Subject: Hand-pumped water extinguisher for historic buildings

Hello,

We equip country houses, libraries and old hotels. We need a portable water extinguisher worked by a hand pump, for fires in wood, paper and cloth. Our sites are remote, so staff must be able to top it up from a can while someone is still pumping. We don't want anything that loses its charge between visits or needs pressure inspections. We expect to take about 1,500 a year.

It should hold 9 litres, the size our fire plans count in, with at least 50 mm of air above the water so that it doesn't slop when carried. Our filling cans have a 50 mm spout. Empty, it should weigh no more than 6.5 kg. It stands in a wall niche 400 mm wide, 300 mm deep and 650 mm high, with everything stowed.

One person carries it, sets it down, pumps with one hand and aims with the other. At one full up-and-down stroke a second we want at least 8 litres a minute, with no more than 150 N at the hand. The jet should reach 6 m and keep going while the hand changes direction. The extinguisher must not lift or tip while it is pumped, even when nearly empty. When pumping stops, the water must stop too.

It will stand full for years in damp rooms and must not rust. Refill water may come from a rain butt, and grit must not block the jet. Our caretakers should be able to take the pump out and service it with ordinary spanners and a screwdriver, and a local metalworker should be able to mend the tank with a torch.

It stands in public view among old woodwork and has to look as if it belongs there. This is a premium product: long life and appearance come before price.

Regards,
Purchasing, Heritage Fire Supplies

The designer's answer:

**What one arm can deliver**

Eight litres a minute at 60 cycles is 133 mL a cycle. I start with the jet, because it sets the pressure. A 3.2 mm orifice has an area of 8.0 mm², so 155 mL/s leaves it at 19 m/s, which takes about 2 bar. A larger orifice would pass the same water more slowly and throw it less far.

A plain pump that delivers only on the upstroke needs 133,300 / 260 = 513 mm² of piston at a 260 mm stroke. Pushing it all through that orifice in half a second takes 5.5 bar, or 282 N before friction, and the jet dies on every downstroke. Instead I use a thick rod. The bore is 28.55 mm (640 mm²) and the rod 19.05 mm (285 mm²). Going up, the piston drives out the ring between them, 355 × 260 = 92 mL. Going down, water passes through the piston and the entering rod displaces 74 mL. The upstroke's 92 mL in half a second take 2.6 bar, a pull of 0.26 × 355 = 92 N; at the same pressure the push is 74 N. Two ball valves do this, one in the foot and one in the piston, with no springs.

To bridge the reversals, the pump head is a hollow bulb whose outlet leaves low down. About 0.13 L of air stays trapped above it. Between 2.6 and 2 bar that air gives back 130 × (1/3.0 − 1/3.6) = 7 mL, or 0.05 s of jet. A quick reversal is covered; a slow one will show as a dip.

**A tank that never sees pressure**

Only pump, hose and nozzle carry pressure. The tank breathes through a 3 mm hole in its cap, so there is no charge to lose and the cap can come off during pumping.

The niche would allow a squat tank 260 mm across. Nine litres and the air would then need only about 222 mm of height. Valves and piston take some 85 mm of that, which leaves a 137 mm stroke, and the same delivery would cost 92 × 260 / 137 = 175 N. So I go narrower and taller: 210 mm across and 345 mm high inside. That holds 9.5 L under 63.5 mm of air.

For material, stainless steel would also stand the water, but it needs a welder for repairs. Copper and brass don't rust, take a polish that suits old woodwork, and can be mended with soft solder. The shell is 0.8 mm copper; a full tank's water stresses it by less than 1 MPa, so dents decide the gauge, and two shallow beads stiffen it. The bottom is 1.2 mm copper, recessed and seamed into the shell. The top is 1.2 mm brass.

A carrying strap arches over the middle, with the pump 70 mm behind it and the filler 53 mm in front. The pump can be lifted straight out past the strap. Each strap end has two 4 mm rivets, above the filled water level. Full, the extinguisher weighs about 16.8 kg, or 165 N, so each rivet carries 41 N, 3 MPa in shear. A rounded pad under the crown spares the hand.

**Holding it down**

Pull and plunger weight come to about 98 N, but the empty extinguisher weighs only 72 N. It will lift unless someone stands on it. A fixed step would stick out 82 mm beside the carrier's leg, so I hinge a cast brass tread on each side. Folded up, it leans past centre against the shell, and wave washers hold it by friction. Folded down, it lies on the floor, which takes the foot's weight.

There are two treads for a reason. One foot holds only its own side, because the hinge lets the tank tilt towards it. Below about 2.7 L the tank weighs less than the pull, and the far side rises; as the pull acts 70 mm behind the middle, this can start sooner. So the user stands astride, one foot on each tread. About the tank's front edge the feet must then add 98 × 175 / 105 − 72 = 91 N, or 178 N if friction brings the pull to 150 N, far less than a person's weight.

The brackets are riveted and soldered to a 2 mm copper base band, which lies outside the water, so their rivets can't leak.

**Pump details that follow from service and dirt**

The cylinder is drawn brass tube, 31.75 × 1.6 mm. A 150 N push on the rod makes 150 / 285 = 0.53 N/mm², about 5 bar, and only 5 MPa of hoop stress. The foot valve's rim stands 4 mm above the bottom, so little water is left behind. Its strainer has 217 holes of 0.9 mm: what passes them also passes the 3.2 mm orifice and the 1 mm antisiphon hole described below, and together they have 17 times the orifice's area.

The upstroke ends with the piston against a shoulder in the head, the downstroke with the yoke on the packing nut, 7.5 mm before the piston would touch the foot valve. Three rings of graphited packing seal the rod. The gland has 3.5 mm of travel left to take up wear.

At rest the nozzle hangs about 160 mm above the floor, below the full water level, so the flow could run on as a siphon. A 1 mm hole in the cylinder, under the head, lets air in and breaks it. Its area is a tenth of the orifice's, and with its poorer flow it costs about 7% of the delivery.

The head stands on three M5 screws. A 50 N sideways push on the grip at full stroke, 438 mm above the tank's top, makes 22 Nm. The thin top can't carry that alone, so a 5 mm brass plate soldered beneath takes the screws' threads.

**Making 1,500 a year**

Press tools for drawn or forged pieces would be spread over too few. The shell is cut, rolled, lock-seamed and soldered. Bottom, top and band are spun, which asks for round corners and one gauge in each piece. Head, cap, treads and brackets are sand cast in brass and the yoke in phosphor bronze, with draft, fillets and stock on the machined faces. Valves, piston, collar and hose fittings are turned from free-cutting brass bar. The strainer is etched from 0.5 mm brass sheet, as it has too many holes to drill. The grip is turned teak. Hose, balls, O-ring, packing, screws, rivets and washers are bought.

The top gets its plate and filler collar first, then is soldered to the shell. Strap and pad follow while the lower end is open for holding up the rivets. Then come bottom, band, brackets and treads. The pump is built on the bench: the cylinder goes into the head, the plunger enters from below, and the foot valve closes it. It is lowered in on its gasket and screwed down, and yoke, grip, hose and cap come last.

**Against the brief**

- Capacity: met, 9.5 L under 63.5 mm of air, if filling stops there. That takes a fill mark, which the model lacks.
- Filling: met; the cap's M60 × 2 thread leaves about 58 mm clear for the 50 mm spout.
- Niche: met, about 326 × 264 × 571 mm, with the hose hanging, the treads up and the grip turned any way.
- Delivery: met by calculation, 166 mL × 60 less 7% = 9.3 L/min; valve losses are to be tested.
- Hand force: 98 N plus packing friction, to be tested against 150 N.
- Reach of 6 m, a jet that bridges the reversals, and water that stops with the pumping: to be tested. The siphon hole can't stop the water at once, as the trapped air first pushes out up to 130 × (1 − 1/3.6) = 94 mL. I ask the buyer: may that much run on, or must the air chamber be smaller, and the jet dip more?
- Empty mass: missed, about 7.3 kg against 6.5. The shell alone is 1.7 kg (2π × 105 × 355 × 0.8 mm³ of copper). I keep the gauges for the sake of dents and long life. A 0.6 mm shell would save only 1.7 × 0.2 / 0.8 = 0.4 kg, so I ask the buyer: may it weigh 7.3 kg, or must the other sheets, except the band, be thinner too, and dent sooner?
- Staying down: met on a flat floor with a foot on each tread; one foot is enough only while the tank is fuller.
- Grit: met, by the strainer's hole size. Holes of 2.3 mm would guard the jet, but grit between 1 and 2.3 mm could then block the antisiphon hole. The 0.9 mm holes will clog sooner; the strainer can be brushed clean once the pump is out.
- Rust: met; the metals are copper, brass, bronze and stainless steel. Long life under water isn't shown, though: standing water can leach the zinc from the brasses chosen, so the wetted pieces need dezincification-resistant grades.
- No pressure inspections: the tank is vented, so there is no stored charge to inspect.
- Service: met for hose, packing, foot valve, piston ring and valve balls; three screws free the pump, and hexagons the rest. The screwdriver must be slim and long: a 6 mm shank passes the bulb with only 0.5 mm to spare, and at the front screw the handle has to stay above the strap, about 155 mm up. To free the piston's ball, the piston has 22 mm spanner flats and the rod end 17 mm ones; left round, they would need a pin spanner and a tommy bar. The foot valve's ball is kept in by an M3 screw, as a pressed pin would need a punch. The cylinder's wall stops that screw from working out. The tank is soft-soldered throughout, so a torch can mend it.
- Price: not costed.

The weakest spot is the band behind a tread. If the tread hangs over a dip, a foot can load its bracket with 165 N × 107 mm = 18 Nm before the full tank tips. For a 1.5 mm band I estimate a local peak of 200 to 230 MPa, near the yield of spun copper. So the band is 2 mm thick, all round because it is spun, which costs 0.1 kg. The peak falls at least in proportion to the gauge, to 230 × 1.5 / 2 = 173 MPa or less. That still needs a test. The space between the yoke's eyes, about 79 mm, is also too narrow: many men's hands are broader, even without gloves. The eyes must move apart, and the 172 mm grip leaves room for that. They must also rise, so that the arms spread only above the strap: with the grip turned front to back, an arm now clears it by less than 2 mm.

**Open points**

The model that follows doesn't have these yet, and they hold up the release:
- thinner sheets and a smaller air chamber, if the buyer's answers call for them
- resistant brasses for the wetted pieces
- a wider and taller yoke
- a fill mark

design.py (build123d, millimetres) builds the pieces and their assembly, and ends with product, the parts list, where each made piece names the folder of its shop programs. Part 1 of 2:

FILE: design.py
"""Hand pump water extinguisher: a vented copper tank with a brass pump that delivers on both strokes."""
from math import acos, atan2, copysign, degrees, hypot, radians, sin, tan

from build123d import *


# Throughout
THIN, THICK, SOLDER = 0.8, 1.2, 0.05  # sheet gauges and solder gap
CHAMFER, CORNER = 0.5, 3 * THICK  # the tightest corner that can be spun
LEAD_IN, RELIEF = 0.7, 0.8  # chamfer and run-out depth of outside threads, in pitches
RECESS_W, RECESS_OVER = 4, 0.4  # run-out of inside threads
RIVET_D, RIVET_HOLE = 4, 4.1
FIBRE_T = 1.5  # hard sealing washers, which their threads draw spanner-tight

# Tank; beads and seam are measured from the shell's lower edge
TANK_R, SHELL_Z, TOP_Z = 105, 22, 378.5
SLIP = 0.15  # solder gap between the shell's sized ends and the spun pieces
SHELL_H, RIM_H, RIM_R = TOP_Z - THICK - SHELL_Z, 14, TANK_R + SLIP + THICK
LIP_R = CORNER - THICK  # the shell's upper edge is turned in: it leads the top on and stops it
BEAD_ZS, BEAD_W, BEAD_H, BEAD_BLEND = (90, 269), 9, 2, 3
HEM_H, HEM_W = 5.5, THICK + 2 * THIN + SLIP + SOLDER  # the lower edge, folded over the bottom's flange
# The seam at the back is locked from the fold to the top's rim, lapped beyond, and soldered from end to end
SEAM_W, SEAM_ZS = 6, (HEM_W / 2, TOP_Z - RIM_H - SHELL_Z - 0.5)
BOTTOM_R, BOTTOM_H = TANK_R - THIN - SLIP, 8.5
BOTTOM_Z = SHELL_Z + HEM_W / 2 + BOTTOM_H
BAND_R, BAND_H, BAND_BEAD, BAND_FLARE = 104.5, BOTTOM_Z - THICK, 3, 75
BAND_T, BAND_HOLE = 2, 186  # its gauge bears the treads, its ledge the bottom
PUMP_Y, FILL_Y = 70, -53
COLLAR_H, COLLAR_WALL, COLLAR_LAP = 10, 3, 4.5
CAP_THREAD, CAP_PITCH = 60, 2  # M60x2
COLLAR_D = CAP_THREAD + 2 * COLLAR_WALL
BRACE_T, BRACE_R, BRACE_Y, BRACE_CORNER, BRACE_HOLE = 5, 102, 22, 6, 42.5  # plate under the pump opening
GASKET_D, GASKET_T, PUMP_HOLE = 52, 1.5, 56  # on the plate, in the top's opening, squeezed by a fifth
OPENINGS = {"pump": (PUMP_Y, PUMP_HOLE), "fill": (FILL_Y, COLLAR_D + 2 * SOLDER)}
SPONGE_T, SPONGE_GAP, SPONGE_D = 2.4, 1.6, 72  # closed-cell sponge under the cap, squeezed by a third
CAP_Z = TOP_Z + SPONGE_GAP

# Strap; heights from the arch's centre, radii to its inside
ARCH_Z, ARCH_R, STRAP_W, STRAP_CURL, CURL_ANGLE = 428, RIM_R + SLIP, 38, 5, 295
WEB_W, CURL_R, KNEE_Z = STRAP_W - STRAP_CURL, (STRAP_CURL - THICK) / 2, TOP_Z - RIM_H - ARCH_Z
TAB_Z, TAB_H, TAB_W, TAB_CORNER = -85, 13, 36, 10
TAB_RIVET_Z, TAB_RIVET_ANGLE = -76, 4.5
SHELL_RIVET_Z = ARCH_Z + TAB_RIVET_Z - SHELL_Z
PAD_Z, PAD_R = 80, 14

# Fill cap
CAP_D, CAP_T, CAP_DOME = 90, 3, 1
CAP_SKIRT, CAP_WALL, VENT_D, VENT_X = 13, 4.5, 3, 12
WING_L, WING_TOP, WING_T, WING_H = 50, 37, 7, 18
NOTCH_W, NOTCH_Z = 14, 5

# Treads
PIVOT_X, PIVOT_Z, PIVOT_D, KNUCKLE_R = 117, 11.5, 5, 6
TREAD_L, TREAD_W, TREAD_T, TREAD_EDGE = 70, 21, 6.5, 1.2
PLATE_W, PLATE_H, PLATE_T, PLATE_Z, PLATE_RIVET_ANGLE = 59, 15, 3.5, 14.5, 11.5
EAR_R, EAR_T, SILL_Z, SILL_TOP = 8, 3.5, 0.5, 4
DRAFT, SLOT_CORNER, WASHER_GAP, HEEL_Z = 1.2, 2.5, 0.7, -5.5
EAR_HOLE, TREAD_HOLE = PIVOT_D + 0.1, PIVOT_D + 0.2
SLOT_W = TREAD_W + 2 * WASHER_GAP
FORK_W, PLATE_R, TREAD_TOP = SLOT_W + 2 * EAR_T, BAND_R + PLATE_T, TREAD_T - PIVOT_Z
TOE_X, TOE_Z = TREAD_L - TREAD_EDGE, TREAD_TOP - TREAD_EDGE
FOLD = degrees(acos((TANK_R + TREAD_EDGE - PIVOT_X) / hypot(TOE_X, TOE_Z)) - atan2(TOE_Z, TOE_X))  # past centre, toe on the shell

# Pump head; heights from the tank's top
BULB = [(21.5, 1.5), (23.5, 7), (26.5, 12.5), (31.5, 21.5), (35, 31.5), (36.5, 44.5), (36, 57.5), (34, 67), (29.5, 74.5), (23.5, 78.5)]
BULB_WALL, THROAT_D, SOCKET_Z, GUIDE_Z = 4, 23, 2.5, 82.5
FLANGE_D, FLANGE_H, FLANGE_ROOT, SPIGOT_D, SPIGOT_H = 92, 5.5, (24, 7.5), BRACE_HOLE - 0.5, 11.5
BOLT_D, BOLT_CIRCLE, BOLT_HEAD_D, BOLT_HEAD_H = 5, 80, 9.5, 3.7  # ISO 7045 M5
BOLT_COUNT, BOLT_PITCH, BOLT_L, BOLT_HOLE = 3, 0.8, 12, 5.5
BOLT_Z, SCALLOP_D, SCALLOP_H = 4.5, 63, 4  # flat seats for the screws' heads
SCALLOP_X = SCALLOP_D / 2 - BOLT_HOLE
BOLTS = PolarLocations(BOLT_CIRCLE / 2, BOLT_COUNT, -90).locations
NECK_D, NECK_PITCH, NECK_Z, NECK_TOP, NECK_THREAD_L = 36, 2, 87.5, 113.5, 21  # M36x2
NUT_AF, NUT_H, NUT_Z, NUT_TURN = 46, 21, 101.5, 27
NUT_FACE, NUT_CROWN = 50, 3.5
BOX_D, BOX_Z, PACKING, PACKING_RINGS = 29, 92.5, 5, 3  # the stuffing box is as wide as its rings
PACKED = 4.5  # a ring's height under the nut, which alone sets the squeeze
GLAND_D, GLAND_T, NOSE_D, NOSE_L = 33, 2, BOX_D - 0.2, 11
SPOUT_D, SPOUT_END, SPOUT_TURN = 21, (71, 31), Rot(0, 0, 180)
SPOUT_RISE, SPOUT_BEND, SPOUT_ARC, SPOUT_BLEND = 8, 250, 12.5, 4
SPOUT_BORE, OUTLET_DRILL, OUTLET_DEPTH, OUTLET_TAPPED = 10, 11.8, 16, 13
TAIL_D, TAIL_PITCH, TAIL_L, TAIL_AF, TAIL_COLLAR = 13.16, 25.4 / 19, 12, 19, 6  # G1/4
TAIL_WASHER = (18, 13.2)
MOUTH = Pos(SPOUT_END[0], 0, SPOUT_END[1]) * Rot(0, 90 - SPOUT_RISE, 0)

# Both valves; heights from the seat's throat
BALL_D, LIFT, SEAT_D, SEAT_ANGLE = 14, 5, 11, 30
VALVE_D, CAGE_D, PORT_D, PORT_Z = 25, 14.5, 8, 7.5
STOP_D, STOP_PITCH, STOP_L = 3, 0.5, 16  # ISO 7045 M3
STOP_HEAD_D, STOP_HEAD_H, STOP_Y = 5.6, 2.4, 11  # its head sits on a flat, to pass the cylinder's bore
SEAT_H = (CAGE_D - SEAT_D) / 2 / tan(radians(SEAT_ANGLE))
BALL_Z = BALL_D / 2 / sin(radians(SEAT_ANGLE)) - SEAT_D / 2 / tan(radians(SEAT_ANGLE))
STOP_Z = BALL_Z + BALL_D / 2 + LIFT + STOP_D / 2

# Cylinder and foot valve
CYLINDER_D, CYLINDER_WALL, CYLINDER_L = 31.75, 1.6, 321.5  # 1 1/4 in tube
CYLINDER_PITCH, CYLINDER_THREAD_L = 25.4 / 28, 16  # 1 1/4-28 UN
FLARE_D, FLARE_L, SIPHON_D, SIPHON_DROP = 30, 2.5, 1, 21
FOOT_AF, FOOT_D = 38, 41.5  # hexagons of valve and socket; their corners are turned to pass the pump opening
FOOT_H, FOOT_GRIP, FOOT_SEAT, INTAKE_H = 39, 7, 17, 5
FOOT_THREAD, FOOT_PITCH, FOOT_THREAD_L = 32, 1.5, 12  # M32x1.5, whose core clears the piston's ring
SOCKET_L, SOCKET_THREAD_L, SOCKET_BORE, SOCKET_LAP = 25, 13.5, 30.4, 10
STRAINER_D, STRAINER_SEAT, STRAINER_Z = 28, 28.2, 1.5
STRAINER_T, MESH_D = 0.5, 0.9  # finer than the antisiphon hole
MESH = [(1.45 * k, 6 * k or 1) for k in range(9)]  # radius and count of each ring of holes
BORE, CYLINDER_Z = CYLINDER_D - 2 * CYLINDER_WALL, TOP_Z + SOCKET_Z - CYLINDER_L
FOOT_Z = CYLINDER_Z + SOCKET_LAP - SOCKET_L - FIBRE_T - FOOT_GRIP

# Plunger: 92 mL going up and 74 mL going down
STROKE, ROD_D, ROD_WALL = 260, 19.05, 1.1  # 3/4 in tube
GUIDE_D, NUT_HOLE = 19.3, 19.5
PISTON_D, PISTON_H, PISTON_CROWN, PISTON_SEAT, ROD_SOCKET = 28.2, 38.5, 12, 9, 15.5
END_D, END_PITCH, END_COLLAR, END_VENT = 16, 1, 10, 5  # M16x1, whose core passes the ball
PISTON_AF, PISTON_GRIP, END_AF, END_GRIP = 22, 11, 17, 9  # spanner flats, with room for both spanners at once
END_L = PISTON_H - PISTON_SEAT - BALL_Z - BALL_D / 2 - LIFT
RING_BORE, RING_CORD, GROOVE_D, GROOVE_W = 22, 3.5, 22.8, 4.6  # O-ring 22 x 3.5
PLUG_D, PLUG_L, PLUG_COLLAR = ROD_D - 2 * ROD_WALL - 0.25, 15, 3
STUD_D, STUD_PITCH, STUD_L, STUD_ROUND = 10, 1.5, 17, 2.5  # M10
PISTON_Z, YOKE_Z = TOP_Z + SOCKET_Z - STROKE - PISTON_H, TOP_Z + NUT_Z + NUT_H
ROD_Z = PISTON_Z + PISTON_H + END_COLLAR
ROD_L = YOKE_Z - PLUG_COLLAR - ROD_Z

# Handle; heights from the yoke's underside
BOSS_D, BOSS_H, YOKE_EDGE = 34, 9.5, 3
EYE_X, EYE_Z, EYE_D, EYE_W, EYE_BORE = 45.5, 55.5, 28, 12, 20.5
ARM_T, ARM_W, ARM_BEND = 7.5, 10, 31
GRIP_D, GRIP_L, GRIP_END, GRIP_TURN = EYE_BORE - 0.3, 172, 2, -27
SCREW_D, SCREW_L, SCREW_HOLE, SCREW_PILOT = 2.5, 16, 2.7, 1.8  # through the back of each eye
SCREW_Y = EYE_D / 2 - 0.25
SCREWS = [Pos(x, SCREW_Y, EYE_Z) * Rot(-90, 0, 0) for x in (-EYE_X, EYE_X)]

# Hose and nozzle
HOSE_D, HOSE_BORE, HOSE_RIBS, HOSE_FLUTE = 17, 9.5, 24, 0.5  # 3/8 in hose
HOSE_RUN = [22, (65, -59), (130, -41), (190, -31), 26]
AIM = 168  # degrees from hanging to a jet that rises at 45
BARB_D, BARB_PITCH, BARBS, WATERWAY = 10.7, 6, 3, 6.5  # for 3/8 in hose
BARB_L = (BARBS + 0.5) * BARB_PITCH
FERRULE_D, FERRULE_BORE, FERRULE_L = 19.5, HOSE_D - 0.8, 7  # as crimped
NOZZLE_D, NOZZLE_BODY, NOZZLE_L, NOZZLE_EDGE = 25, 10, 26, 1.2
STEM_D, TIP_D, TIP_L = 10.5, 12.5, 4
TIP_RING_D, TIP_RING_W, TIP_RING_Z = 11.5, 0.8, 23
ORIFICE_D, ORIFICE_CHAMFER, CONE_Z, CONE_L = 3.2, 1.6, 4, 12  # the chamfer guards the orifice from knocks

UP, RIGHT, CUT = (Align.CENTER, Align.CENTER, Align.MIN), (Align.MIN, Align.CENTER), Mode.SUBTRACT


def barrel(d, z0, z1, mode=Mode.ADD):
    """A cylinder on the z axis."""
    with Locations((0, 0, z0)):
        Cylinder(d / 2, z1 - z0, align=UP, mode=mode)


def turned(*points, mode=Mode.ADD):
    """An outline of (radius, z) revolved about the z axis."""
    with BuildSketch(Plane.XZ) as outline:
        Polygon(*points, align=None)
    revolve(outline.sketch, mode=mode)


def hexagon(flats, corners, height):
    """Spanner flats from z = 0 up, with their corners turned off."""
    with BuildSketch() as outline:
        RegularPolygon(flats / 2, 6, major_radius=False)
        Circle(corners / 2, mode=Mode.INTERSECT)
    extrude(outline.sketch, height)


def spanner_flats(across, z, height):
    """A pair of flats on a round piece, from z up."""
    with Locations((0, 0, z)), PolarLocations(across / 2, 2):
        Box(across, 2 * across, height, align=(Align.MIN, Align.CENTER, Align.MIN), mode=CUT)


def relief(d, pitch, z):
    """The run-out groove of an outside thread, two pitches wide from z up."""
    with Locations((0, 0, z)):
        add(sleeve(d, d - 2 * RELIEF * pitch, 2 * pitch), mode=CUT)


def socket(d, z0, z1):
    """An inside thread from z0, up or down, that ends in a run-out groove at z1."""
    barrel(d, *sorted((z0, z1)), CUT)
    barrel(d + RECESS_OVER, *sorted((z1 + copysign(RECESS_W, z0 - z1), z1)), CUT)


def sleeve(d, bore, length):
    with BuildPart() as tube:
        barrel(d, 0, length)
        Hole(bore / 2)
    return tube.part


def drilled(d, z0, z1):
    """The room that a drill leaves from z0 up to z1, and its point."""
    with BuildPart() as hole:
        turned((0, z0), (d / 2, z0), (d / 2, z1), (0, z1 + 0.3 * d))
    return hole.part


def run(point, heading, *moves):
    """Lines (a length) and arcs (radius, angle), one after the other."""
    for move in moves:
        line = JernArc(point, heading, *move) if isinstance(move, tuple) else PolarLine(point, move, direction=heading)
        point, heading = line @ 1, line % 1


def rims(part, *places):
    """The round edges at each (diameter, z)."""
    return [e for e in part.edges().filter_by(GeomType.CIRCLE) for d, z in places if abs(2 * e.radius - d) + abs(e.arc_center.Z - z) < 0.01]


def radial(r, z, angle, sides=(0, 180)):
    """Places of a pair of rivets on each side of the tank, pointing outward."""
    return [Rot(0, 0, side + a) * Pos(r, 0, z) * Rot(0, 90, 0) for side in sides for a in (-angle, angle)]


def make_shell():
    bead_r = BEAD_W**2 / (8 * BEAD_H) + BEAD_H / 2
    with BuildSketch() as skin:
        RectangleRounded(2 * TANK_R, 2 * SHELL_H, LIP_R)
        with Locations([(TANK_R + BEAD_H - bead_r, z) for z in BEAD_ZS]):
            Circle(bead_r)
        fillet([v for v in skin.vertices() for z in BEAD_ZS if abs(abs(v.Y - z) - BEAD_W / 2) < 0.01], BEAD_BLEND)
    wall, lap = (skin.sketch - offset(skin.sketch, -plies * THIN) for plies in (1, 2))
    lock, seam = offset(skin.sketch, 3 * THIN) - skin.sketch, degrees(SEAM_W / TANK_R)  # plies and solder as one
    with BuildPart() as shell:
        with BuildSketch(Plane.YZ):
            with Locations((TANK_R - HEM_W / 2, HEM_H)):
                SlotOverall(2 * HEM_H, HEM_W, rotation=90)
                SlotOverall(2 * (HEM_H - THIN), HEM_W - 2 * THIN, rotation=90, mode=CUT)
                Rectangle(HEM_W, HEM_H, align=(Align.CENTER, Align.MIN), mode=CUT)
        revolve()
        for section, (low, high), arc in ((wall, (HEM_H, SHELL_H), 360), (lock, SEAM_ZS, seam), (lap, (SEAM_ZS[1], SHELL_H), seam)):
            with BuildSketch(Plane.YZ):
                add(section)
                with Locations((TANK_R - LIP_R, low)):
                    Rectangle(TANK_R, high - low, align=Align.MIN, mode=Mode.INTERSECT)
            revolve(revolution_arc=arc)
        with Locations(radial(TANK_R, SHELL_RIVET_Z, TAB_RIVET_ANGLE)):
            Hole(RIVET_HOLE / 2, 5)
    return shell.part


def make_base_band():
    """Ledge, neck, a shoulder under the shell's seam, wall and rolled edge."""
    neck, wall = TANK_R - HEM_W - SLIP - BAND_T / 2, BAND_R - BAND_T / 2
    corner, step, flare, bead = 2.5 * BAND_T, (HEM_W + BAND_T) / 2 + SLIP, 1.3 * BAND_T, BAND_BEAD - BAND_T / 2
    joggle = acos(1 - (wall - neck) / (2 * step))
    height = SHELL_Z + HEM_W / 2 - 2 * step * sin(joggle) - (flare + bead) * sin(radians(BAND_FLARE)) - BAND_BEAD
    with BuildPart() as band:
        with BuildSketch(Plane.YZ):
            with BuildLine():
                run((BAND_HOLE / 2, BAND_H - BAND_T / 2), (1, 0), neck - corner - BAND_HOLE / 2, (corner, -90), BOTTOM_H - THICK - 3 * BAND_T,
                    (step, degrees(joggle)), (step, -degrees(joggle)), height, (flare, BAND_FLARE), (bead, -90 - BAND_FLARE))
            trace(line_width=BAND_T)
        revolve()
        with Locations(radial(BAND_R, PLATE_Z, PLATE_RIVET_ANGLE)):
            Hole(RIVET_HOLE / 2, 5)
    return band.part


def pan(r, height):
    """A flanged disc, open upward."""
    with BuildPart() as dish:
        barrel(2 * r, 0, height)
        fillet(rims(dish, (2 * r, 0)), CORNER)
        offset(amount=-THICK, openings=dish.faces().sort_by(Axis.Z)[-1])
    return dish.part


def make_bottom():
    return pan(BOTTOM_R, BOTTOM_H)


def make_top():
    with BuildPart() as top:
        add(pan(RIM_R, RIM_H))
        for y, d in OPENINGS.values():
            with Locations((0, y)):
                Hole(d / 2)
        with Locations((0, PUMP_Y)), Locations(BOLTS):
            Hole(BOLT_HOLE / 2)
    return top.part


def make_reinforcing_plate():  # carries the pump's loads to the top's rim
    with BuildPart() as plate:
        with BuildSketch() as outline:
            Circle(BRACE_R)
            split(bisect_by=Plane.ZX.offset(BRACE_Y))
            fillet(outline.vertices(), BRACE_CORNER)
        extrude(amount=BRACE_T)
        with Locations((0, PUMP_Y)):
            Hole(BRACE_HOLE / 2)
            with Locations(BOLTS):
                Hole(BOLT_D / 2)
    return plate.part


def make_fill_collar():
    with BuildPart() as ring:
        barrel(COLLAR_D + 2 * COLLAR_LAP, -COLLAR_H, -THICK)
        barrel(COLLAR_D, -THICK, 0)
        Hole(CAP_THREAD / 2)
    return ring.part


def make_head_gasket():
    return sleeve(GASKET_D, BRACE_HOLE, GASKET_T)


def make_cap_gasket():
    return sleeve(SPONGE_D, CAP_THREAD, SPONGE_T)


def make_fill_cap():
    skirt, hollow, crown = CAP_THREAD / 2, CAP_THREAD / 2 - CAP_WALL, CAP_T + CAP_DOME
    with BuildPart() as cap:
        turned((0, 0), (hollow - 1, 0), (hollow, -CAP_SKIRT), (skirt, -CAP_SKIRT), (skirt, 0), (CAP_D / 2, 0), (CAP_D / 2, CAP_T), (skirt, crown), (0, crown))
        fillet(rims(cap, (2 * hollow - 2, 0)), 3)
        chamfer(rims(cap, (CAP_D, 0), (CAP_D, CAP_T)), CHAMFER)
        chamfer(rims(cap, (CAP_THREAD, -CAP_SKIRT)), LEAD_IN * CAP_PITCH)
        relief(CAP_THREAD, CAP_PITCH, -2 * CAP_PITCH)
        with BuildSketch(Plane.XY.offset(crown)):
            SlotOverall(WING_L, WING_T, rotation=90)
        with BuildSketch(Plane.XY.offset(WING_H)):
            SlotOverall(WING_TOP, WING_T - 2, rotation=90)
        loft(ruled=True)
        fillet(cap.edges().group_by(Axis.Z)[-1], 2)
        fillet(cap.faces().filter_by(Plane.XY).sort_by(Axis.Z)[-2].inner_wires()[0].edges(), 3)
        with BuildSketch(Plane.YZ) as notch:  # parts the wing into two finger lugs
            Polygon((0, NOTCH_Z), (NOTCH_W / 2, WING_H - 0.1), (NOTCH_W, WING_H + 0.2), (0, 2 * WING_H), align=None)
            mirror(about=Plane.YZ)
            fillet(notch.vertices().sort_by(Axis.Y)[:3], 3.5)
        extrude(amount=WING_T, both=True, mode=CUT)
        with Locations((VENT_X, 0)):
            Hole(VENT_D / 2)
    return cap.part


def strap_section(r, z, half_web):
    """The web, whose two edges are curled outward."""
    with BuildSketch(Plane.XY.offset(z)) as section:
        with BuildLine():
            run((r + THICK / 2, 0), (0, 1), half_web, (CURL_R, -CURL_ANGLE))
        trace(line_width=THICK)
        mirror(about=Plane.XZ)
    return section.sketch.face()


def make_strap():
    tab_r = TANK_R + SOLDER
    flat = strap_section(ARCH_R, KNEE_Z, WEB_W / 2)
    hollow = strap_section(tab_r, TAB_Z + TAB_H, (tab_r + THICK / 2, degrees(WEB_W / 2 / (tab_r + STRAP_CURL / 2))))
    with BuildPart() as strap:
        with BuildSketch(Plane.YZ) as tab:
            with Locations((0, TAB_Z + TAB_H / 2)):
                Rectangle(TAB_W, TAB_H)
            fillet(tab.vertices().group_by(Axis.Y)[0], TAB_CORNER)
        extrude(amount=ARCH_R)
        add(Pos(0, 0, 2 * TAB_Z) * Rot(0, 0, 90) * sleeve(2 * (tab_r + THICK), 2 * tab_r, SHELL_H), mode=Mode.INTERSECT)  # the tab follows the shell
        loft([hollow, flat])
        with BuildLine(Plane.XZ) as arch:
            Line((ARCH_R, KNEE_Z), (ARCH_R, 0))
            CenterArc((0, 0), ARCH_R, 0, 90)
        sweep(flat, arch.line)
        with Locations(radial(TANK_R, TAB_RIVET_Z, TAB_RIVET_ANGLE, [0])):
            Hole(RIVET_HOLE / 2, 5)
        mirror(about=Plane.YZ)
    return strap.part

def make_hand_pad():
    with BuildPart() as pad:
        with BuildSketch(Plane.YZ):
            with Locations((0, PAD_Z + THIN + ARCH_R / 2)):
                SlotOverall(ARCH_R, 2 * (PAD_R - THIN), rotation=90)
        extrude(amount=ARCH_R, both=True)
        Cylinder(ARCH_R, STRAP_W, rotation=(90, 0, 0), mode=Mode.INTERSECT)
        trough = Shell(pad.faces().sort_by(Axis.Z)[:-1])
        add(Solid.thicken(trough, THIN), mode=Mode.REPLACE)
    return pad.part


def tread_casting():
    """Lying on the floor, with its pivot on the y axis."""
    with BuildPart() as tread:
        with BuildSketch(Plane.XZ) as side:
            with BuildLine():
                knuckle = CenterArc((0, 0), KNUCKLE_R, 55, 200)
                Polyline(knuckle @ 1, ((knuckle @ 1).X, -PIVOT_Z), (TREAD_L + 1, -PIVOT_Z), (TREAD_L + 1, TREAD_TOP),
                         (3 * KNUCKLE_R, TREAD_TOP), knuckle @ 0)
            make_face()
            fillet(side.vertices().sort_by(Axis.X)[-3], 20)
        extrude(amount=TREAD_W / 2, both=True, taper=DRAFT)
        with BuildSketch():  # round toe
            with Locations((TREAD_L - TREAD_W / 2, 0)):
                Rectangle(TREAD_W, 2 * TREAD_W, align=RIGHT)
                Circle(TREAD_W / 2, mode=CUT)
        extrude(amount=-2 * PIVOT_Z, mode=CUT)
        fillet([e for e in tread.edges() if e.center().Z > TREAD_TOP - 0.5], TREAD_EDGE)
    return tread.part

def make_tread():
    with BuildPart() as tread:
        add(tread_casting())
        with Locations((0, 0, HEEL_Z)):  # the heel, square under the pivot, stops the tread level
            Box(PIVOT_Z, SLOT_W, PIVOT_Z, align=(Align.MAX, Align.CENTER, Align.MAX), mode=CUT)
        with Locations(Plane.XZ):
            Hole(TREAD_HOLE / 2)
    return tread.part


def bracket_casting():
    """About the axis of its curved plate; parted level with the pivot."""
    low, high = PLATE_Z - PLATE_H / 2, PLATE_Z + PLATE_H / 2
    with BuildPart() as casting:
        with BuildSketch(Plane.YZ):
            with Locations((0, PLATE_Z)):
                RectangleRounded(PLATE_W, PLATE_H, PIVOT_Z - low + 1)
        extrude(amount=PLATE_R + 1)
        with BuildSketch(Plane.XZ) as ear:
            with BuildLine():
                nose = CenterArc((PIVOT_X, PIVOT_Z), EAR_R, -50, 120)
                Polyline(nose @ 1, (PLATE_R + 1, high), (0, high), (0, low), (PLATE_R, low), (PLATE_R + 3.5, SILL_Z), (PIVOT_X, SILL_Z), nose @ 0)
            make_face()
            fillet(ear.vertices().sort_by(Axis.X)[2:6], 2.5)
        extrude(amount=FORK_W / 2 + 0.5, both=True)
        for z in (0, PIVOT_Z, BAND_H):
            lean = abs(z - PIVOT_Z) * tan(radians(DRAFT))
            with BuildSketch(Plane.XY.offset(z)) as plan:
                Circle(PLATE_R - lean)
                Rectangle(2 * PIVOT_X, PLATE_W + 2, align=RIGHT, mode=Mode.INTERSECT)
                Rectangle(2 * PIVOT_X, FORK_W - 2 * lean, align=RIGHT)
                fillet(plan.vertices().group_by(Axis.X)[-2], 3)
                Circle(BAND_R + lean, mode=CUT)
        loft(ruled=True, mode=Mode.INTERSECT)
    return casting.part


def make_tread_bracket():
    with BuildPart() as bracket:
        add(bracket_casting())
        with BuildSketch(Plane.YZ.offset(PLATE_R)):
            with Locations((0, SILL_TOP + BAND_H / 2)):
                RectangleRounded(SLOT_W, BAND_H, SLOT_CORNER)
        extrude(amount=BAND_H, mode=CUT)
        with Locations((PIVOT_X + EAR_R, 0, 0)):  # leaves a sill, which stops the tread's heel
            Box(2 * EAR_R, SLOT_W, BAND_H, mode=CUT)
        with Locations(radial(PLATE_R, PLATE_Z, PLATE_RIVET_ANGLE, [0])):
            Hole(RIVET_HOLE / 2, 5)
        with Locations(Pos(PIVOT_X, 0, PIVOT_Z) * Rot(90, 0, 0)):
            Hole(EAR_HOLE / 2)
    return bracket.part


def spout(d):
    """The outlet's curve, from its mouth back into the bulb."""
    with BuildPart() as pipe:
        with BuildLine(Plane.XZ):
            JernArc(SPOUT_END, -MOUTH.z_axis.direction, SPOUT_BEND, SPOUT_ARC)
        with BuildSketch(MOUTH):
            Circle(d / 2)
        sweep()
    return pipe.part


def bulb():
    """The head's cast outside."""
    with BuildPart() as body:
        with BuildSketch(Plane.XZ.rotated((0, 0, 180))):
            with BuildLine():
                flank = Spline(BULB)
                TangentArc(BULB[-1], (NECK_D / 2, NECK_Z), tangent=flank % 1)
                Polyline((NECK_D / 2, NECK_Z), (0, NECK_Z), (0, 0), BULB[0])
            make_face()
        revolve()
        add(spout(SPOUT_D))
        fillet(body.edges(Select.NEW), SPOUT_BLEND)
    return body.part


def air_chamber():  # its cushion steadies the jet
    flank = Edge.make_spline(BULB)
    inside = [flank @ (k / 10) + (flank % (k / 10)).rotate(Axis.Z, 90) * BULB_WALL for k in range(1, 11)]
    with BuildPart() as room:
        with BuildSketch(Plane.XZ.rotated((0, 0, 180))):
            with BuildLine():
                Spline(inside)
                Polyline(inside[-1], (0, GUIDE_Z), (0, SOCKET_Z), inside[0])
            make_face()
        revolve()
        add(spout(SPOUT_BORE))
    return room.part


def flange(*underside):
    """The head's foot over these points (radius, z); at the back it follows the tank's edge."""
    with BuildPart() as foot:
        turned(*underside, (underside[-1][0], FLANGE_H), FLANGE_ROOT, (FLANGE_ROOT[0], BULB[2][1]), (0, BULB[2][1]))
        fillet(rims(foot, (2 * FLANGE_ROOT[0], FLANGE_ROOT[1])), 3)
        with Locations((0, PUMP_Y)):
            barrel(2 * BRACE_R, -NECK_Z, NECK_Z, Mode.INTERSECT)
    return foot.part


def make_pump_head():
    with BuildPart() as head:
        add(bulb())
        add(flange((0, 0), (FLANGE_D / 2, 0)))
        barrel(NECK_D, NECK_Z, NECK_TOP)
        barrel(SPIGOT_D, -SPIGOT_H, 0)
        chamfer(rims(head, (NECK_D, NECK_TOP)), LEAD_IN * NECK_PITCH)
        chamfer(rims(head, (SPIGOT_D, -SPIGOT_H)), 2 * CHAMFER)
        with Locations(SPOUT_TURN), Locations(BOLTS):
            barrel(BOLT_HOLE, 0, BOLT_Z, CUT)
            with Locations((SCALLOP_X, 0, BOLT_Z)):
                barrel(SCALLOP_D, 0, SCALLOP_H, CUT)
        add(air_chamber(), mode=CUT)
        socket(CYLINDER_D, -SPIGOT_H, SOCKET_Z)  # its floor ends the upstroke
        barrel(THROAT_D, SOCKET_Z, GUIDE_Z / 2, CUT)
        barrel(GUIDE_D, GUIDE_Z / 2, BOX_Z, CUT)
        barrel(BOX_D, BOX_Z, NECK_TOP, CUT)
        with Locations(MOUTH * Rot(180, 0, 0)):
            add(drilled(OUTLET_DRILL, 0, OUTLET_DEPTH), mode=CUT)
            barrel(TAIL_D, 0, OUTLET_TAPPED, CUT)
    return head.part


def make_packing_nut():
    r = NUT_FACE / 2
    with BuildPart() as nut:
        with BuildSketch():
            RegularPolygon(NUT_AF / 2, 6, major_radius=False)
        extrude(amount=NUT_H)
        turned((0, 0), (r, 0), (r + 2, 1), (r + 2, NUT_H - 1), (r, NUT_H), (0, NUT_H), mode=Mode.INTERSECT)
        socket(NECK_D, 0, NUT_H - NUT_CROWN)
        Hole(NUT_HOLE / 2)
    return nut.part


def make_gland():
    with BuildPart() as gland:
        barrel(GLAND_D, -GLAND_T, 0)
        barrel(NOSE_D, -GLAND_T - NOSE_L, 0)
        Hole(GUIDE_D / 2)
        chamfer(gland.edges().group_by(Axis.Z)[0], CHAMFER)
    return gland.part


def make_cylinder():
    with BuildPart() as tube:
        add(sleeve(CYLINDER_D, BORE, CYLINDER_L))
        turned((BORE / 2, FLARE_L), (BORE / 2, 0), (FLARE_D / 2, 0), mode=CUT)  # lead-in for the ring
        with Locations(Pos(CYLINDER_D / 2, 0, CYLINDER_L - SIPHON_DROP) * Rot(0, 90, 0)):  # a brimful tank would siphon without it
            Hole(SIPHON_D / 2, 3)
    return tube.part


def make_foot_socket():  # gives the thin tube a thread and a seat for the foot valve; the plunger passes through it
    with BuildPart() as nut:
        hexagon(FOOT_AF, FOOT_D, SOCKET_L)
        Hole(SOCKET_BORE / 2)
        socket(FOOT_THREAD, 0, SOCKET_THREAD_L)
        barrel(CYLINDER_D + 2 * SOLDER, SOCKET_L - SOCKET_LAP, SOCKET_L, CUT)
    return nut.part


def ball_cage(seat, top):
    """Throat, conical seat, a bore that guides the ball, and four ports."""
    turned((0, 0), (SEAT_D / 2, 0), (SEAT_D / 2, seat), (CAGE_D / 2, seat + SEAT_H), (CAGE_D / 2, top), (0, top), mode=CUT)
    with Locations([Pos(0, 0, seat + PORT_Z) * Rot(90, a, 0) for a in (-45, 45)]):
        Hole(PORT_D / 2)


def make_foot_valve():
    with BuildPart() as foot:
        hexagon(FOOT_AF, FOOT_D, FOOT_GRIP)
        barrel(FOOT_THREAD, FOOT_GRIP, FOOT_GRIP + FOOT_THREAD_L)
        barrel(VALVE_D, 0, FOOT_H)
        chamfer(rims(foot, (VALVE_D, FOOT_H)), CHAMFER)
        chamfer(rims(foot, (FOOT_THREAD, FOOT_GRIP + FOOT_THREAD_L)), LEAD_IN * FOOT_PITCH)
        relief(FOOT_THREAD, FOOT_PITCH, FOOT_GRIP)
        ball_cage(FOOT_SEAT, FOOT_H)
        with Locations((0, STOP_Y, FOOT_SEAT + STOP_Z - STOP_HEAD_D)):  # a flat for the stop screw's head
            Box(VALVE_D, VALVE_D, FOOT_H, align=(Align.CENTER, Align.MIN, Align.MIN), mode=CUT)
        with Locations(Pos(0, 0, FOOT_SEAT + STOP_Z) * Rot(-90, 0, 0)):
            barrel(STOP_D, 0, VALVE_D, CUT)
        barrel(STRAINER_SEAT, 0, STRAINER_Z, CUT)
        barrel(VALVE_D, 0, INTAKE_H, CUT)
    return foot.part


def make_strainer():
    with BuildPart() as strainer:
        barrel(STRAINER_D, 0, STRAINER_T)
        for r, count in MESH:
            with PolarLocations(r, count):
                Hole(MESH_D / 2)
    return strainer.part


def make_piston():  # screwed tight on the rod end by its flats
    with BuildPart() as piston:
        barrel(PISTON_D, 0, PISTON_CROWN)
        barrel(VALVE_D, 0, PISTON_H)
        chamfer(rims(piston, (PISTON_D, 0), (PISTON_D, PISTON_CROWN)), CHAMFER)
        with Locations((0, 0, (PISTON_CROWN - GROOVE_W) / 2)):
            add(sleeve(BORE, GROOVE_D, GROOVE_W), mode=CUT)
        ball_cage(PISTON_SEAT, PISTON_H)
        socket(END_D, PISTON_H, PISTON_H - ROD_SOCKET)
        spanner_flats(PISTON_AF, PISTON_H - PISTON_GRIP, PISTON_GRIP)
    return piston.part


def make_rod():
    return sleeve(ROD_D, ROD_D - 2 * ROD_WALL, ROD_L)


def make_rod_end():  # its stud carries the piston and limits the ball's lift
    with BuildPart() as end:
        barrel(END_D, -END_L, 0)
        barrel(ROD_D, 0, END_COLLAR)
        barrel(PLUG_D, 0, END_COLLAR + PLUG_L)
        chamfer(rims(end, (PLUG_D, END_COLLAR + PLUG_L)), CHAMFER)
        chamfer(rims(end, (END_D, -END_L)), LEAD_IN * END_PITCH)
        relief(END_D, END_PITCH, -2 * END_PITCH)
        barrel(VENT_D, END_COLLAR / 2, END_COLLAR + PLUG_L, CUT)  # vents the rod for soldering
        with Locations(Pos(0, 0, END_COLLAR / 2) * Rot(90, 0, 0)):  # lets the vent out between the flats
            Hole(END_VENT / 2)
        spanner_flats(END_AF, 0, END_GRIP)
    return end.part


def make_rod_plug():
    with BuildPart() as plug:
        barrel(PLUG_D, -PLUG_COLLAR - PLUG_L, 0)
        barrel(ROD_D, -PLUG_COLLAR, 0)
        barrel(STUD_D, 0, STUD_L)
        fillet(rims(plug, (STUD_D, STUD_L)), STUD_ROUND)
        chamfer(rims(plug, (ROD_D, 0), (PLUG_D, -PLUG_COLLAR - PLUG_L)), CHAMFER)
        relief(STUD_D, STUD_PITCH, 0)
    return plug.part


def yoke_casting():
    with BuildPart() as yoke:
        with BuildLine(Plane.XZ):
            FilletPolyline((0, BOSS_H / 2), (EYE_X, BOSS_H / 2), (EYE_X, EYE_Z), radius=ARM_BEND)
        with BuildSketch(Plane.YZ):
            with Locations((0, BOSS_H / 2)):
                Ellipse(ARM_W / 2, ARM_T / 2)
        sweep()
        with BuildSketch(Plane.XZ) as eye:
            with Locations((EYE_X, EYE_Z)):
                Trapezoid(EYE_W + 2, EYE_D / 2, 85, align=(Align.CENTER, Align.MIN))
            fillet(eye.vertices().group_by(Axis.Y)[-1], YOKE_EDGE)
        revolve(axis=Axis((0, 0, EYE_Z), (1, 0, 0)))
        fillet(yoke.edges(Select.NEW), YOKE_EDGE)
        mirror(about=Plane.YZ)
        with BuildSketch(Plane.YZ) as boss:
            Rectangle(BOSS_D / 2, BOSS_H, align=Align.MIN)
            fillet(boss.vertices().group_by(Axis.X)[-1], YOKE_EDGE)
        revolve()
        fillet(yoke.edges(Select.NEW), YOKE_EDGE)
    return yoke.part


def make_yoke():
    with BuildPart() as yoke:
        add(yoke_casting())
        Hole(STUD_D / 2)
        with Locations(Pos(0, 0, EYE_Z) * Rot(0, 90, 0)):
            Hole(EYE_BORE / 2)
        with Locations(SCREWS):
            CounterSinkHole(SCREW_HOLE / 2, SCREW_D, SCREW_Y, 90)
    return yoke.part


def make_grip():
    with BuildPart() as grip:
        barrel(GRIP_D, -GRIP_L / 2, GRIP_L / 2)
        fillet(grip.edges().filter_by(GeomType.CIRCLE), GRIP_END)
        with Locations([Pos(0, SCREW_Y, z) * Rot(90, 0, 0) for z in (-EYE_X, EYE_X)]):
            add(drilled(SCREW_PILOT, 0, SCREW_L + 1), mode=CUT)
    return grip.part


def barbs():
    """Outline of a hose barb, from its shoulder at z = 0 down to its tip."""
    root, points = HOSE_BORE / 2, [(HOSE_BORE / 2, 0)]
    for k in range(BARBS):
        z = -(k + 0.5) * BARB_PITCH
        points += [(root, z), (BARB_D / 2, z - 0.8), (BARB_D / 2, z - 1.3)]
    return points + [(root - 0.2, -BARB_L)]


def make_hose_tail():
    with BuildPart() as tail:
        turned((0, 0), *barbs(), (0, -BARB_L))
        hexagon(TAIL_AF, SPOUT_D, TAIL_COLLAR)
        barrel(TAIL_D, 0, TAIL_COLLAR + TAIL_L)
        chamfer(tail.edges().group_by(Axis.Z)[-1], LEAD_IN * TAIL_PITCH)
        relief(TAIL_D, TAIL_PITCH, TAIL_COLLAR)
        Hole(WATERWAY / 2)
    return tail.part


def make_nozzle():
    with BuildPart() as nozzle:
        turned((0, 0), *barbs(), (0, -BARB_L))
        barrel(NOZZLE_D, 0, NOZZLE_BODY)
        fillet(rims(nozzle, (NOZZLE_D, 0), (NOZZLE_D, NOZZLE_BODY)), NOZZLE_EDGE)
        Hole(WATERWAY / 2)
        barrel(STEM_D, CONE_Z, NOZZLE_BODY, CUT)
        chamfer(rims(nozzle, (WATERWAY, -BARB_L)), CHAMFER)
    return nozzle.part


def make_nozzle_tip():  # apart from the nozzle, so that a boring bar reaches the whole of its smooth cone
    with BuildPart() as tip:
        barrel(STEM_D - 2 * SOLDER, CONE_Z, NOZZLE_L)
        barrel(TIP_D, NOZZLE_L - TIP_L, NOZZLE_L)
        fillet(rims(tip, (TIP_D, NOZZLE_L)), NOZZLE_EDGE)
        with Locations((0, 0, TIP_RING_Z)):
            add(sleeve(TIP_D, TIP_RING_D, TIP_RING_W), mode=CUT)
        turned((0, CONE_Z), (WATERWAY / 2, CONE_Z), (ORIFICE_D / 2, CONE_Z + CONE_L), (ORIFICE_D / 2, NOZZLE_L), (0, NOZZLE_L), mode=CUT)
        chamfer(rims(tip, (ORIFICE_D, NOZZLE_L)), ORIFICE_CHAMFER)
    return tip.part


def make_ferrule():
    with BuildPart() as ferrule:
        add(sleeve(FERRULE_D, FERRULE_BORE, FERRULE_L))
        chamfer(rims(ferrule, (FERRULE_D, FERRULE_L), (FERRULE_BORE, FERRULE_L)), CHAMFER)
    return ferrule.part


def hose_line():
    """The hose's middle, from its tail, as it hangs."""
    with BuildLine() as line:
        run((0, 0), (0, 1), *HOSE_RUN)
    return Plane.XZ * line.wire()


def make_hose():
    with BuildPart() as hose:
        with BuildSketch():
            Circle(HOSE_D / 2)
            Circle(HOSE_BORE / 2, mode=CUT)
            with PolarLocations(HOSE_D / 2, HOSE_RIBS):
                RegularPolygon(HOSE_FLUTE, 4, mode=CUT)
        sweep(path=hose_line())
    return hose.part


def make_rivet(d, grip):
    """A round-head rivet, as set."""
    with BuildPart() as rivet:
        with BuildSketch(Plane.XZ):
            with BuildLine():
                shank = Polyline((0.875 * d, 0), (d / 2, 0), (d / 2, -grip / 2), (0, -grip / 2), (0, 0.6 * d))
                TangentArc(shank @ 1, shank @ 0, tangent=(1, 0))
            make_face()
        revolve()
        mirror(about=Plane.XY.offset(-grip / 2))
    return rivet.part


def make_yoke_nut():
    """ISO 4035 M10."""
    with BuildPart() as nut:
        with BuildSketch():
            RegularPolygon(8, 6, major_radius=False)
        extrude(amount=5)
        turned((5, 0), (8, 0), (9.3, 1), (9.3, 4), (8, 5), (5, 5), mode=Mode.INTERSECT)
    return nut.part


def pan_screw(d, length, head_d, head_h):
    """ISO 7045."""
    with BuildPart() as screw:
        barrel(head_d, 0, head_h)
        fillet(rims(screw, (head_d, head_h)), 0.6 * head_h)
        barrel(d, -length, 0)
        with Locations((0, 0, head_h)), PolarLocations(0, 2, angular_range=180):  # cross recess
            Box(d - 0.5, d / 5, d, mode=CUT)
    return screw.part


def make_head_screw():
    return pan_screw(BOLT_D, BOLT_L, BOLT_HEAD_D, BOLT_HEAD_H)


def make_stop_screw():
    return pan_screw(STOP_D, STOP_L, STOP_HEAD_D, STOP_HEAD_H)


def make_foot_washer():
    return sleeve(FOOT_AF, FOOT_THREAD + 0.2, FIBRE_T)


def make_tail_washer():
    return sleeve(*TAIL_WASHER, FIBRE_T)


def make_wave_washer():
    return sleeve(10, 5.3, 0.5)


def make_grip_screw():
    with BuildPart() as screw:
        turned((0, 0), (SCREW_D, 0), (SCREW_D / 2, -SCREW_D / 2), (SCREW_D / 2, 1.2 * SCREW_D - SCREW_L), (0, -SCREW_L))
    return screw.part


def make_packing_ring():
    middle = (BOX_D + ROD_D) / 2
    return sleeve(middle + PACKING, middle - PACKING, PACKING)


if __name__ == "__main__":
    pump, fill, arch = Location((0, PUMP_Y, 0)), Location((0, FILL_Y, 0)), Location((0, 0, ARCH_Z))

    head = pump * Location((0, 0, TOP_Z)) * SPOUT_TURN
    handle = pump * Location((0, 0, YOKE_Z), (0, 0, GRIP_TURN))
    hose = head * MOUTH * Location((0, 0, FIBRE_T + TAIL_COLLAR))
    jet = hose * Plane(hose_line() @ 1, z_dir=hose_line() % 1).location
    seats, sides = [FOOT_Z + FOOT_SEAT, PISTON_Z + PISTON_SEAT], [Rot(0, 0, 180), Rot(0, 0, 0)]
    hinges = [side * Location((PIVOT_X, 0, PIVOT_Z)) for side in sides]
    strap_grip, plate_grip = THIN + THICK + 2 * SOLDER, BAND_T + PLATE_T + SOLDER
    strap_rivet, plate_rivet, pivot = make_rivet(RIVET_D, strap_grip), make_rivet(RIVET_D, plate_grip), make_rivet(PIVOT_D, FORK_W)
    bracket, tread, ferrule, packing, bolt = make_tread_bracket(), make_tread(), make_ferrule(), make_packing_ring(), make_head_screw()
    ball, washer, screw = Sphere(BALL_D / 2), make_wave_washer(), make_grip_screw()
    assembly = Compound(children=[
        Location((0, 0, SHELL_Z)) * make_shell(),  # Shell-1
        Location((0, 0, BOTTOM_Z), (0, 180, 0)) * make_bottom(),  # Bottom-1
        Location() * make_base_band(),  # Base band-1
        Location((0, 0, TOP_Z), (0, 180, 0)) * make_top(),  # Top-1
        Location((0, 0, TOP_Z - THICK - BRACE_T)) * make_reinforcing_plate(),  # Reinforcing plate-1
        fill * Location((0, 0, TOP_Z)) * make_fill_collar(),  # Fill collar-1

        fill * Location((0, 0, CAP_Z - SPONGE_T)) * make_cap_gasket(),  # Cap gasket-1
        fill * Location((0, 0, CAP_Z)) * make_fill_cap(),  # Fill cap-1
        arch * make_strap(),  # Strap-1
        arch * make_hand_pad(),  # Hand pad-1
        *[arch * place * strap_rivet for place in radial(TANK_R + SOLDER + THICK, TAB_RIVET_Z, TAB_RIVET_ANGLE)],  # Strap rivet
        *[side * bracket for side in sides],  # Tread bracket
        *[place * plate_rivet for place in radial(PLATE_R, PLATE_Z, PLATE_RIVET_ANGLE)],  # Bracket rivet
        hinges[0] * Rot(0, -FOLD, 0) * tread,  # Tread-1
        hinges[1] * tread,  # Tread-2
        *[hinge * Rot(90, 0, 0) * Location((0, 0, FORK_W / 2)) * pivot for hinge in hinges],  # Tread pin
        *[hinge * Rot(a, 0, 0) * Location((0, 0, TREAD_W / 2)) * washer for hinge in hinges for a in (90, -90)],  # Wave washer
        pump * Location((0, 0, TOP_Z - THICK)) * make_head_gasket(),  # Head gasket-1
        head * make_pump_head(),  # Pump head-1
        *[pump * place * Location((0, 0, TOP_Z + BOLT_Z)) * bolt for place in BOLTS],  # Head screw
        *[head * Location((0, 0, BOX_Z + k * PACKED)) * packing for k in range(PACKING_RINGS)],  # Packing ring
        head * Location((0, 0, NUT_Z + NUT_H - NUT_CROWN)) * make_gland(),  # Gland-1
        pump * Location((0, 0, TOP_Z + NUT_Z), (0, 0, NUT_TURN)) * make_packing_nut(),  # Packing nut-1
        pump * Location((0, 0, CYLINDER_Z)) * make_cylinder(),  # Cylinder-1
        pump * Location((0, 0, FOOT_Z + FOOT_GRIP + FIBRE_T)) * make_foot_socket(),  # Foot socket-1
        pump * Location((0, 0, FOOT_Z + FOOT_GRIP)) * make_foot_washer(),  # Foot washer-1
        pump * Location((0, 0, FOOT_Z)) * make_foot_valve(),  # Foot valve-1
        pump * Location((0, 0, FOOT_Z + STRAINER_Z - STRAINER_T)) * make_strainer(),  # Strainer-1
        *[pump * Location((0, 0, z + BALL_Z)) * ball for z in seats],  # Valve ball
        pump * Location((0, STOP_Y, seats[0] + STOP_Z), (-90, 0, 0)) * make_stop_screw(),  # Stop screw-1
        pump * Location((0, 0, PISTON_Z)) * make_piston(),  # Piston-1
        pump * Location((0, 0, PISTON_Z + PISTON_CROWN / 2)) * Torus((RING_BORE + RING_CORD) / 2, RING_CORD / 2),  # Piston ring-1
        pump * Location((0, 0, PISTON_Z + PISTON_H)) * make_rod_end(),  # Rod end-1
        pump * Location((0, 0, ROD_Z)) * make_rod(),  # Rod-1
        handle * make_rod_plug(),  # Rod plug-1
        handle * make_yoke(),  # Yoke-1
        pump * Location((0, 0, YOKE_Z + BOSS_H)) * make_yoke_nut(),  # Yoke nut-1
        handle * Location((0, 0, EYE_Z), (0, 90, 0)) * make_grip(),  # Grip-1
        *[handle * place * screw for place in SCREWS],  # Grip screw
        head * MOUTH * make_tail_washer(),  # Tail washer-1
        hose * Rot(180, 0, 0) * make_hose_tail(),  # Hose tail-1
        hose * make_hose(),  # Hose-1
        *[place * ferrule for place in (hose, jet * Rot(180, 0, 0))],  # Ferrule
        jet * make_nozzle(),  # Nozzle-1
        jet * make_nozzle_tip(),  # Nozzle tip-1
    ])

    def made(name, material, finish, **more):
        return {name: {"folder": name.lower().replace(" ", "_"), "material": material, "finish": finish, **more}}

    def thread(male, d, pitch, z0, z1, at=Location()):
        return {"male": male, "d": d, "pitch": pitch, "from": at.position + (0, 0, z0), "to": at.position + (0, 0, z1)}

    def put(copy, way, travel):
        return {"put": [copy], "from": list(way), "travel": travel}

    def along(place):
        return place.z_axis.direction

    above, below = (0, 0, 1), (0, 0, -1)
    fibre = {"material": "vulcanised fibre", "finish": "#8a3324 plastic"}
    product = {
        "name": "Hand pump extinguisher",
        "yearly": 1500,
        "pieces": {
            **made("Shell", "copper", "copper", set=True),  # its lower edge is seamed over the bottom; seam, beads and lip share that step
            **made("Bottom", "copper", "copper"),
            **made("Base band", "copper", "copper"),
            **made("Top", "brass C260", "brass"),
            **made("Reinforcing plate", "brass C260", "brass", threads=[thread(False, BOLT_D, BOLT_PITCH, 0, BRACE_T, pump * place) for place in BOLTS]),
            **made("Fill collar", "brass C360", "brass", threads=[thread(False, CAP_THREAD, CAP_PITCH, -COLLAR_H, 0)]),
            **made("Cap gasket", "foam", "black foam"),
            **made("Head gasket", "rubber EPDM", "black rubber"),
            **made("Fill cap", "brass CC754S", "brass", threads=[thread(True, CAP_THREAD, CAP_PITCH, -CAP_SKIRT, 0)]),
            **made("Strap", "copper", "copper", set=True),  # its tabs are set in on the tank; the curls share that step
            **made("Hand pad", "copper", "copper"),
            **made("Tread bracket", "brass CC754S", "brass"),
            **made("Tread", "brass CC754S", "brass"),
            **made("Pump head", "brass CC754S", "brass", threads=[
                thread(False, TAIL_D, TAIL_PITCH, -OUTLET_TAPPED, 0, MOUTH), thread(False, CYLINDER_D, CYLINDER_PITCH, -SPIGOT_H, SOCKET_Z),
                thread(True, NECK_D, NECK_PITCH, NECK_TOP - NECK_THREAD_L, NECK_TOP)]),
            **made("Gland", "brass C360", "brass"),
            **made("Packing nut", "brass C360", "brass", threads=[thread(False, NECK_D, NECK_PITCH, 0, NUT_H - NUT_CROWN)]),
            **made("Cylinder", "brass C260", "brass", threads=[thread(True, CYLINDER_D, CYLINDER_PITCH, CYLINDER_L - CYLINDER_THREAD_L, CYLINDER_L)]),
            **made("Foot socket", "brass C360", "brass", threads=[thread(False, FOOT_THREAD, FOOT_PITCH, 0, SOCKET_THREAD_L)]),
            **made("Foot valve", "brass C360", "brass", threads=[
                thread(True, FOOT_THREAD, FOOT_PITCH, FOOT_GRIP, FOOT_GRIP + FOOT_THREAD_L),
                {"male": False, "d": STOP_D, "pitch": STOP_PITCH,
                 "from": Vector(0, CAGE_D / 2, FOOT_SEAT + STOP_Z), "to": Vector(0, STOP_Y, FOOT_SEAT + STOP_Z)}]),
            **made("Strainer", "brass C260", "brass"),
            **made("Piston", "brass C360", "brass", threads=[thread(False, END_D, END_PITCH, PISTON_H - ROD_SOCKET, PISTON_H)]),
            **made("Rod end", "brass C360", "brass", threads=[thread(True, END_D, END_PITCH, -END_L, 0)]),
            **made("Rod", "brass C260", "brass"),
            **made("Rod plug", "brass C360", "brass", threads=[thread(True, STUD_D, STUD_PITCH, 0, STUD_L)]),
            **made("Yoke", "phosphor bronze", "bronze", threads=[thread(False, STUD_D, STUD_PITCH, 0, BOSS_H)]),
            **made("Grip", "teak", "teak"),
            **made("Hose tail", "brass C360", "brass", threads=[thread(True, TAIL_D, TAIL_PITCH, TAIL_COLLAR, TAIL_COLLAR + TAIL_L)]),
            **made("Ferrule", "brass C260", "brass", set=True),
            **made("Nozzle", "brass C360", "brass"),
            **made("Nozzle tip", "brass C360", "brass"),
            "Hose": {"bought": f"ribbed rubber water hose {HOSE_BORE} x {HOSE_D}", "material": "rubber EPDM", "finish": "black rubber"},
            "Packing ring": {"bought": "graphited cotton gland packing ring, 5 mm square", "material": "fabric", "finish": "dark grey fabric"},
            "Piston ring": {"bought": f"ORING {RING_BORE}x{RING_CORD}", "material": "rubber EPDM"},
            "Valve ball": {"bought": f"BALL {BALL_D}", "material": "phosphor bronze", "finish": "bronze"},
            "Stop screw": {"bought": f"ISO7045 M{STOP_D}x{STOP_L}", "material": "stainless steel 304", "finish": "stainless steel"},
            "Foot washer": {"bought": f"fibre sealing washer {FOOT_THREAD} x {FOOT_AF} x {FIBRE_T}", **fibre},
            "Tail washer": {"bought": f"fibre sealing washer for G1/4, {FIBRE_T} thick", **fibre},
            "Head screw": {"bought": f"ISO7045 M{BOLT_D}x{BOLT_L}", "material": "brass", "finish": "brass"},
            "Grip screw": {"bought": f"WOOD {SCREW_D}x{SCREW_L}", "material": "brass", "finish": "brass"},
            "Yoke nut": {"bought": f"ISO4035 M{STUD_D}", "material": "brass", "finish": "brass"},
            "Strap rivet": {"bought": f"RIVET {RIVET_D}x{strap_grip:g}", "material": "copper", "finish": "copper"},
            "Bracket rivet": {"bought": f"RIVET {RIVET_D}x{plate_grip:g}", "material": "brass C260", "finish": "brass"},
            "Tread pin": {"bought": f"RIVET {PIVOT_D}x{FORK_W:g}", "material": "brass C260", "finish": "brass"},
            "Wave washer": {"bought": f"DIN137 M{PIVOT_D}", "material": "stainless spring steel 301", "finish": "stainless steel"},
        },
        "bodies": {
            "tank": ["Shell-1"],
            "plunger": ["Rod-1", "Piston-1", "Piston ring-1", "Rod end-1", "Rod plug-1", "Yoke-1", "Yoke nut-1", "Grip-1", "Grip screw-1", "Grip screw-2"],
            "foot ball": ["Valve ball-1"], "piston ball": ["Valve ball-2"],
            "near tread": ["Tread-1"], "far tread": ["Tread-2"], "cap": ["Fill cap-1", "Cap gasket-1"], "nozzle": ["Nozzle-1", "Nozzle tip-1", "Ferrule-2"],
        },
        "joins": [  # soft solder; it also fills the shell's own seam from end to end, and seals the strap's rivets
            *[[copy, "Shell-1", "solder"] for copy in ("Bottom-1", "Base band-1", "Top-1", "Strap-1")],
            *[[copy, "Top-1", "solder"] for copy in ("Reinforcing plate-1", "Fill collar-1")],
            ["Base band-1", "Bottom-1", "solder"], ["Hand pad-1", "Strap-1", "solder"],
            *[[f"Tread bracket-{k}", "Base band-1", "solder"] for k in (1, 2)],  # riveted, then sweated all over, so that plate and band bend as one
            ["Cylinder-1", "Pump head-1", "solder"],  # the thread carries, the solder seals and locks it
            ["Foot socket-1", "Cylinder-1", "solder"], ["Strainer-1", "Foot valve-1", "solder"],
            ["Rod end-1", "Rod-1", "solder"], ["Rod plug-1", "Rod-1", "solder"], ["Nozzle tip-1", "Nozzle-1", "solder"],
            ["Head gasket-1", "Reinforcing plate-1", "glue"], ["Cap gasket-1", "Fill cap-1", "glue"],
            ["Piston ring-1", "Piston-1", "snap"],  # stretched over the crown into its groove
            *[[copy, "Hose-1", "crimp"] for copy in ("Ferrule-1", "Hose tail-1", "Ferrule-2", "Nozzle-1")],  # each ferrule crimps the hose on its barb
        ],
